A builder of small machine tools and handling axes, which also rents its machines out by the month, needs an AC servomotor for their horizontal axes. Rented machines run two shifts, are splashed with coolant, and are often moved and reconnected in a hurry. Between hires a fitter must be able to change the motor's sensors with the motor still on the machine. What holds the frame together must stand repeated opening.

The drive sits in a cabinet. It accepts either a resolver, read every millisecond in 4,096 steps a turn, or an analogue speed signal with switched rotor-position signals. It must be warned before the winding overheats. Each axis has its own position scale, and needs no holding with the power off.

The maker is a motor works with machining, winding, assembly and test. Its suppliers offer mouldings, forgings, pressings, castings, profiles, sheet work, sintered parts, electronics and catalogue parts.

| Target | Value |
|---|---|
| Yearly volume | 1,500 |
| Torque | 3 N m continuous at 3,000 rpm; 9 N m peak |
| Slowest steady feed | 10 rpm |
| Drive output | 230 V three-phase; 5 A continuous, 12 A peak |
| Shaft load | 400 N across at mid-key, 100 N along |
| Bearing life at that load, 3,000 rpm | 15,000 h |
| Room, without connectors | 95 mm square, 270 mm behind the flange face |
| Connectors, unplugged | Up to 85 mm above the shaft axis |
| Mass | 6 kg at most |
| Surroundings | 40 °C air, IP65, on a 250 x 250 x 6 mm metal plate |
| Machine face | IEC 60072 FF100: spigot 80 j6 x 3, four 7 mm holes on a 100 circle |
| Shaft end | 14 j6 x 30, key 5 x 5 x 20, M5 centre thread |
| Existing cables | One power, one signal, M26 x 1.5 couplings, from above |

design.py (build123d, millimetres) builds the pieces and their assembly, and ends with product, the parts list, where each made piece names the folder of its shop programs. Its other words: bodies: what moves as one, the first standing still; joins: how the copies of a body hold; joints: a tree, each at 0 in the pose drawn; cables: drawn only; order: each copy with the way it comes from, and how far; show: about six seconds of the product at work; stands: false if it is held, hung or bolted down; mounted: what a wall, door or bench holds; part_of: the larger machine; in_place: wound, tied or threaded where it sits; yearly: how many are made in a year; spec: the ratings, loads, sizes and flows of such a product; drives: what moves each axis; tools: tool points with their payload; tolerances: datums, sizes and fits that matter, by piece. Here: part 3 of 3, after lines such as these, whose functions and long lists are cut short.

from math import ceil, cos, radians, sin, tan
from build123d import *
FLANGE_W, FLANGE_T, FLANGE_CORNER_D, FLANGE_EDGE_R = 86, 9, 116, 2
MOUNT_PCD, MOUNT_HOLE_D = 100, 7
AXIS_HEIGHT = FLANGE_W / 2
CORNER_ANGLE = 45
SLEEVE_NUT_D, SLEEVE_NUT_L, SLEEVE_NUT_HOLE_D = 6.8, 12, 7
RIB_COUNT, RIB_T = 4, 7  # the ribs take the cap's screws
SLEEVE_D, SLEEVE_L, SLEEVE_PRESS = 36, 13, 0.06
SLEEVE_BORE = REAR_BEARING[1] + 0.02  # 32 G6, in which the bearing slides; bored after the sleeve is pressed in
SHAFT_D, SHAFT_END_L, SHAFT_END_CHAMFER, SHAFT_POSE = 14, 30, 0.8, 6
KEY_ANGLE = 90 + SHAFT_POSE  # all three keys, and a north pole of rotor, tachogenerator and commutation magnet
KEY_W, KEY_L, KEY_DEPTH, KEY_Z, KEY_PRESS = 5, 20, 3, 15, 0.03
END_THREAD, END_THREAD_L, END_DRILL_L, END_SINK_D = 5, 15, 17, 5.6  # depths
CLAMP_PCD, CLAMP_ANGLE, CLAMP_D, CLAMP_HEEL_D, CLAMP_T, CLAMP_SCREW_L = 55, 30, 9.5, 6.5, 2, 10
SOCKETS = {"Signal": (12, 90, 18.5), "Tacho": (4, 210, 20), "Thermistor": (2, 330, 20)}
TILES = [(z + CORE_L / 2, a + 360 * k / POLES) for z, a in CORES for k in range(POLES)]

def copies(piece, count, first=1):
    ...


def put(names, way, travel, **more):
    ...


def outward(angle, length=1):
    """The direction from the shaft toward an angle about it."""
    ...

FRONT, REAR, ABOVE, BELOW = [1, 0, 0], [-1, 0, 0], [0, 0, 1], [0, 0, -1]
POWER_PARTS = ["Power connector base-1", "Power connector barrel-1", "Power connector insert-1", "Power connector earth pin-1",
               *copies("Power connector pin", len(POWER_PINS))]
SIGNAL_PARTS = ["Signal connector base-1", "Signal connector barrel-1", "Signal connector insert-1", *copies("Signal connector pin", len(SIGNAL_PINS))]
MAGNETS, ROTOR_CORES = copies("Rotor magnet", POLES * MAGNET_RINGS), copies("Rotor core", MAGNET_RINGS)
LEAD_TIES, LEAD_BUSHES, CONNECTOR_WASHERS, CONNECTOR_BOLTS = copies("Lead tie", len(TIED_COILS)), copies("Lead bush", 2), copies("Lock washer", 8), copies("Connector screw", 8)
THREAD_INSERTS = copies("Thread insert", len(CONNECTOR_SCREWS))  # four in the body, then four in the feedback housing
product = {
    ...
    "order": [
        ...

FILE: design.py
        {"group": "rotor", "steps": [
            {"put": ["Shaft-1"]},
            put("Balancing ring-1", REAR, 170),
            put("Core key-1", outward(KEY_ANGLE), 20),
            *[put(name, REAR, 170) for name in ROTOR_CORES[::-1]],
            *[put(name, outward(a), 15) for name, (_, a) in zip(MAGNETS, TILES)],
            put("Balancing ring-2", REAR, 90),
            {"put": ["Rotor band-1"], "in_place": "wound"},
            put(["Rear bearing inner ring-1", "Rear bearing outer ring-1"], REAR, 50),
            put("Tail key-1", outward(KEY_ANGLE), 10),
            put("Bearing cap-1", FRONT, 65),
            put(["Front bearing inner ring-1", "Front bearing outer ring-1"], FRONT, 60),
            put("Shaft circlip-1", FRONT, 45),
            {"group": "front shield", "steps": [{"put": ["Front shield-1"]}, put("Shaft seal-1", REAR, 50), put("O-ring-1", REAR, 10)]},
            put("@front shield", FRONT, 85),  # over a thin sleeve that keeps the keyway off the seal's lips
            put(copies("Cap screw", RIB_COUNT), REAR, 200)]},
        {"group": "rear shield", "steps": [
            {"put": ["Rear shield-1"]},
            put("Bearing sleeve-1", FRONT, 20),  # then its seat is bored to size
            put("Wave washer-1", FRONT, 20), put("Index pin-1", REAR, 10),
            put("O-ring-3", FRONT, 15), put("O-ring-4", REAR, 10)]},
        {"group": "magnet hub", "steps": [{"put": ["Magnet hub-1"]}, put("Commutation magnet-1", REAR, 10)]},
        {"group": "board", "steps": [{"put": ["Hall board-1"]}, put([f"{name} socket-1" for name in SOCKETS], REAR, 10)]},
        {"group": "feedback housing", "steps": [{"put": ["Feedback housing-1"]}, put(THREAD_INSERTS[4:], ABOVE, 12)]},
        {"put": ["Body-1"]},
        put(THREAD_INSERTS[:4], ABOVE, 12),
        put("Stator dowel-1", ABOVE, 12),
        put("@stator", FRONT, 120),  # into the hot body, with its notch on the dowel
        # While the rear is open: the leads go up to the power connector, and their slack is drawn back and tied down
        put("Lead grommet-1", ABOVE, 12),
        put("Connector gasket-1", ABOVE, 10),
        put([*POWER_PARTS, "Power connector earth strap-1"], ABOVE, 15),
        put(CONNECTOR_WASHERS[:4], ABOVE, 35),
        put(CONNECTOR_BOLTS[:4], ABOVE, 45),
        {"put": LEAD_TIES, "in_place": "tied"},
        put("@end ring", FRONT, 25),
        put("@rotor", FRONT, 190),
        put("@rear shield", REAR, 55),  # the thermistors' plug and the earth lug are drawn through its two holes
        put(LEAD_BUSHES, REAR, 35),
        put("Earth lug-1", REAR, 35), put("Earth washer-1", REAR, 35), put("Earth screw-1", REAR, 40),
        put("@feedback housing", REAR, 40),
        *[{"put": [name], "path": [[SLEEVE_NUT_L + 1, 0, 0], outward(CORNER_ANGLE + 90 * k, 25)]} for k, name in enumerate(copies("Sleeve nut", 4))],
        put(copies("Tie rod", 4), REAR, 210),
        put(copies("Tie washer", 4), REAR, 50),
        put(copies("Dome nut", 4), REAR, 50),
        put(["Tacho stator-1", "Tacho rotor-1"], REAR, 60),
        *[{"put": [name], "path": [[-18, 0, 0], outward(CLAMP_ANGLE + 120 * k, -3), [-40, 0, 0]]} for k, name in enumerate(copies("Sensor clamp", 3))],
        put(copies("Clamp screw", 3), REAR, 60),
        put("Screen plate-1", REAR, 40),
        put(copies("Board spacer", 3), REAR, 45),
        put("@magnet hub", REAR, 40),
        put("Tail nut-1", REAR, 35),
        put("@board", REAR, 30),
        put(copies("Board screw", 3), REAR, 30),
        put("Connector gasket-2", ABOVE, 10),
        put(SIGNAL_PARTS, ABOVE, 15),
        put(CONNECTOR_WASHERS[4:], ABOVE, 35),
        put(CONNECTOR_BOLTS[4:], ABOVE, 45),
        put([f"{name} plug-1" for name in SOCKETS], REAR, 25),  # then the Hall edges are trimmed to the back EMF, and the clamps drawn tight
        put("Cover O-ring-1", REAR, 10),
        put("Rear cover-1", REAR, 10),
        put(copies("Cover screw", 4), REAR, 15),
        put("Rating plate-1", ABOVE, 10),
        put(copies("Drive rivet", 4), ABOVE, 10),
        put("Output key-1", outward(KEY_ANGLE), 10),
    ],
    "show": [{"move": {"shaft": 90}, "seconds": 0.8}, {"move": {"shaft": 270}, "seconds": 0.8},
             {"move": {"shaft": 1440}, "seconds": 2.6, "steady": True}, {"move": {"shaft": 0}, "seconds": 2.2}],
    "tools": [{"on": "Shaft-1", "at": [KEY_Z, 0, AXIS_HEIGHT], "payload_kg": 40}],  # it carries no payload; this is its rated radial load of 400 N
    "spec": {
        "size": [271, FLANGE_W, 116],
        "grams": 5000,
        "mates": [["Front shield-1", f"PCD {MOUNT_PCD}"], ["Shaft-1", f"M{END_THREAD}"]],
        "loads": [{"on": "Shaft-1", "newtons": 400, "way": BELOW, "at": [KEY_Z, 0, AXIS_HEIGHT]},
                  {"on": "Shaft-1", "newtons": 100, "way": REAR, "at": [SHAFT_END_L, 0, AXIS_HEIGHT]},
                  {"joint": "shaft", "newton_metres": 9}],
        # 230 V is the inverter's output and 940 W the shaft's; the Hall board has its own 5 V from the drive
        "volts": 230, "watts": 940, "ip": 65,
    },
    "tolerances": {"Bearing sleeve": {"features": [{"at": [SLEEVE_BORE / 2, 0, SLEEVE_L / 2], "size": [-0.011, 0.005]}]}},  # 32 G6, gauged in the shield
    "stands": False,
    "mounted": ["Front shield-1"],
    "part_of": "machine tool or robot axis",
}
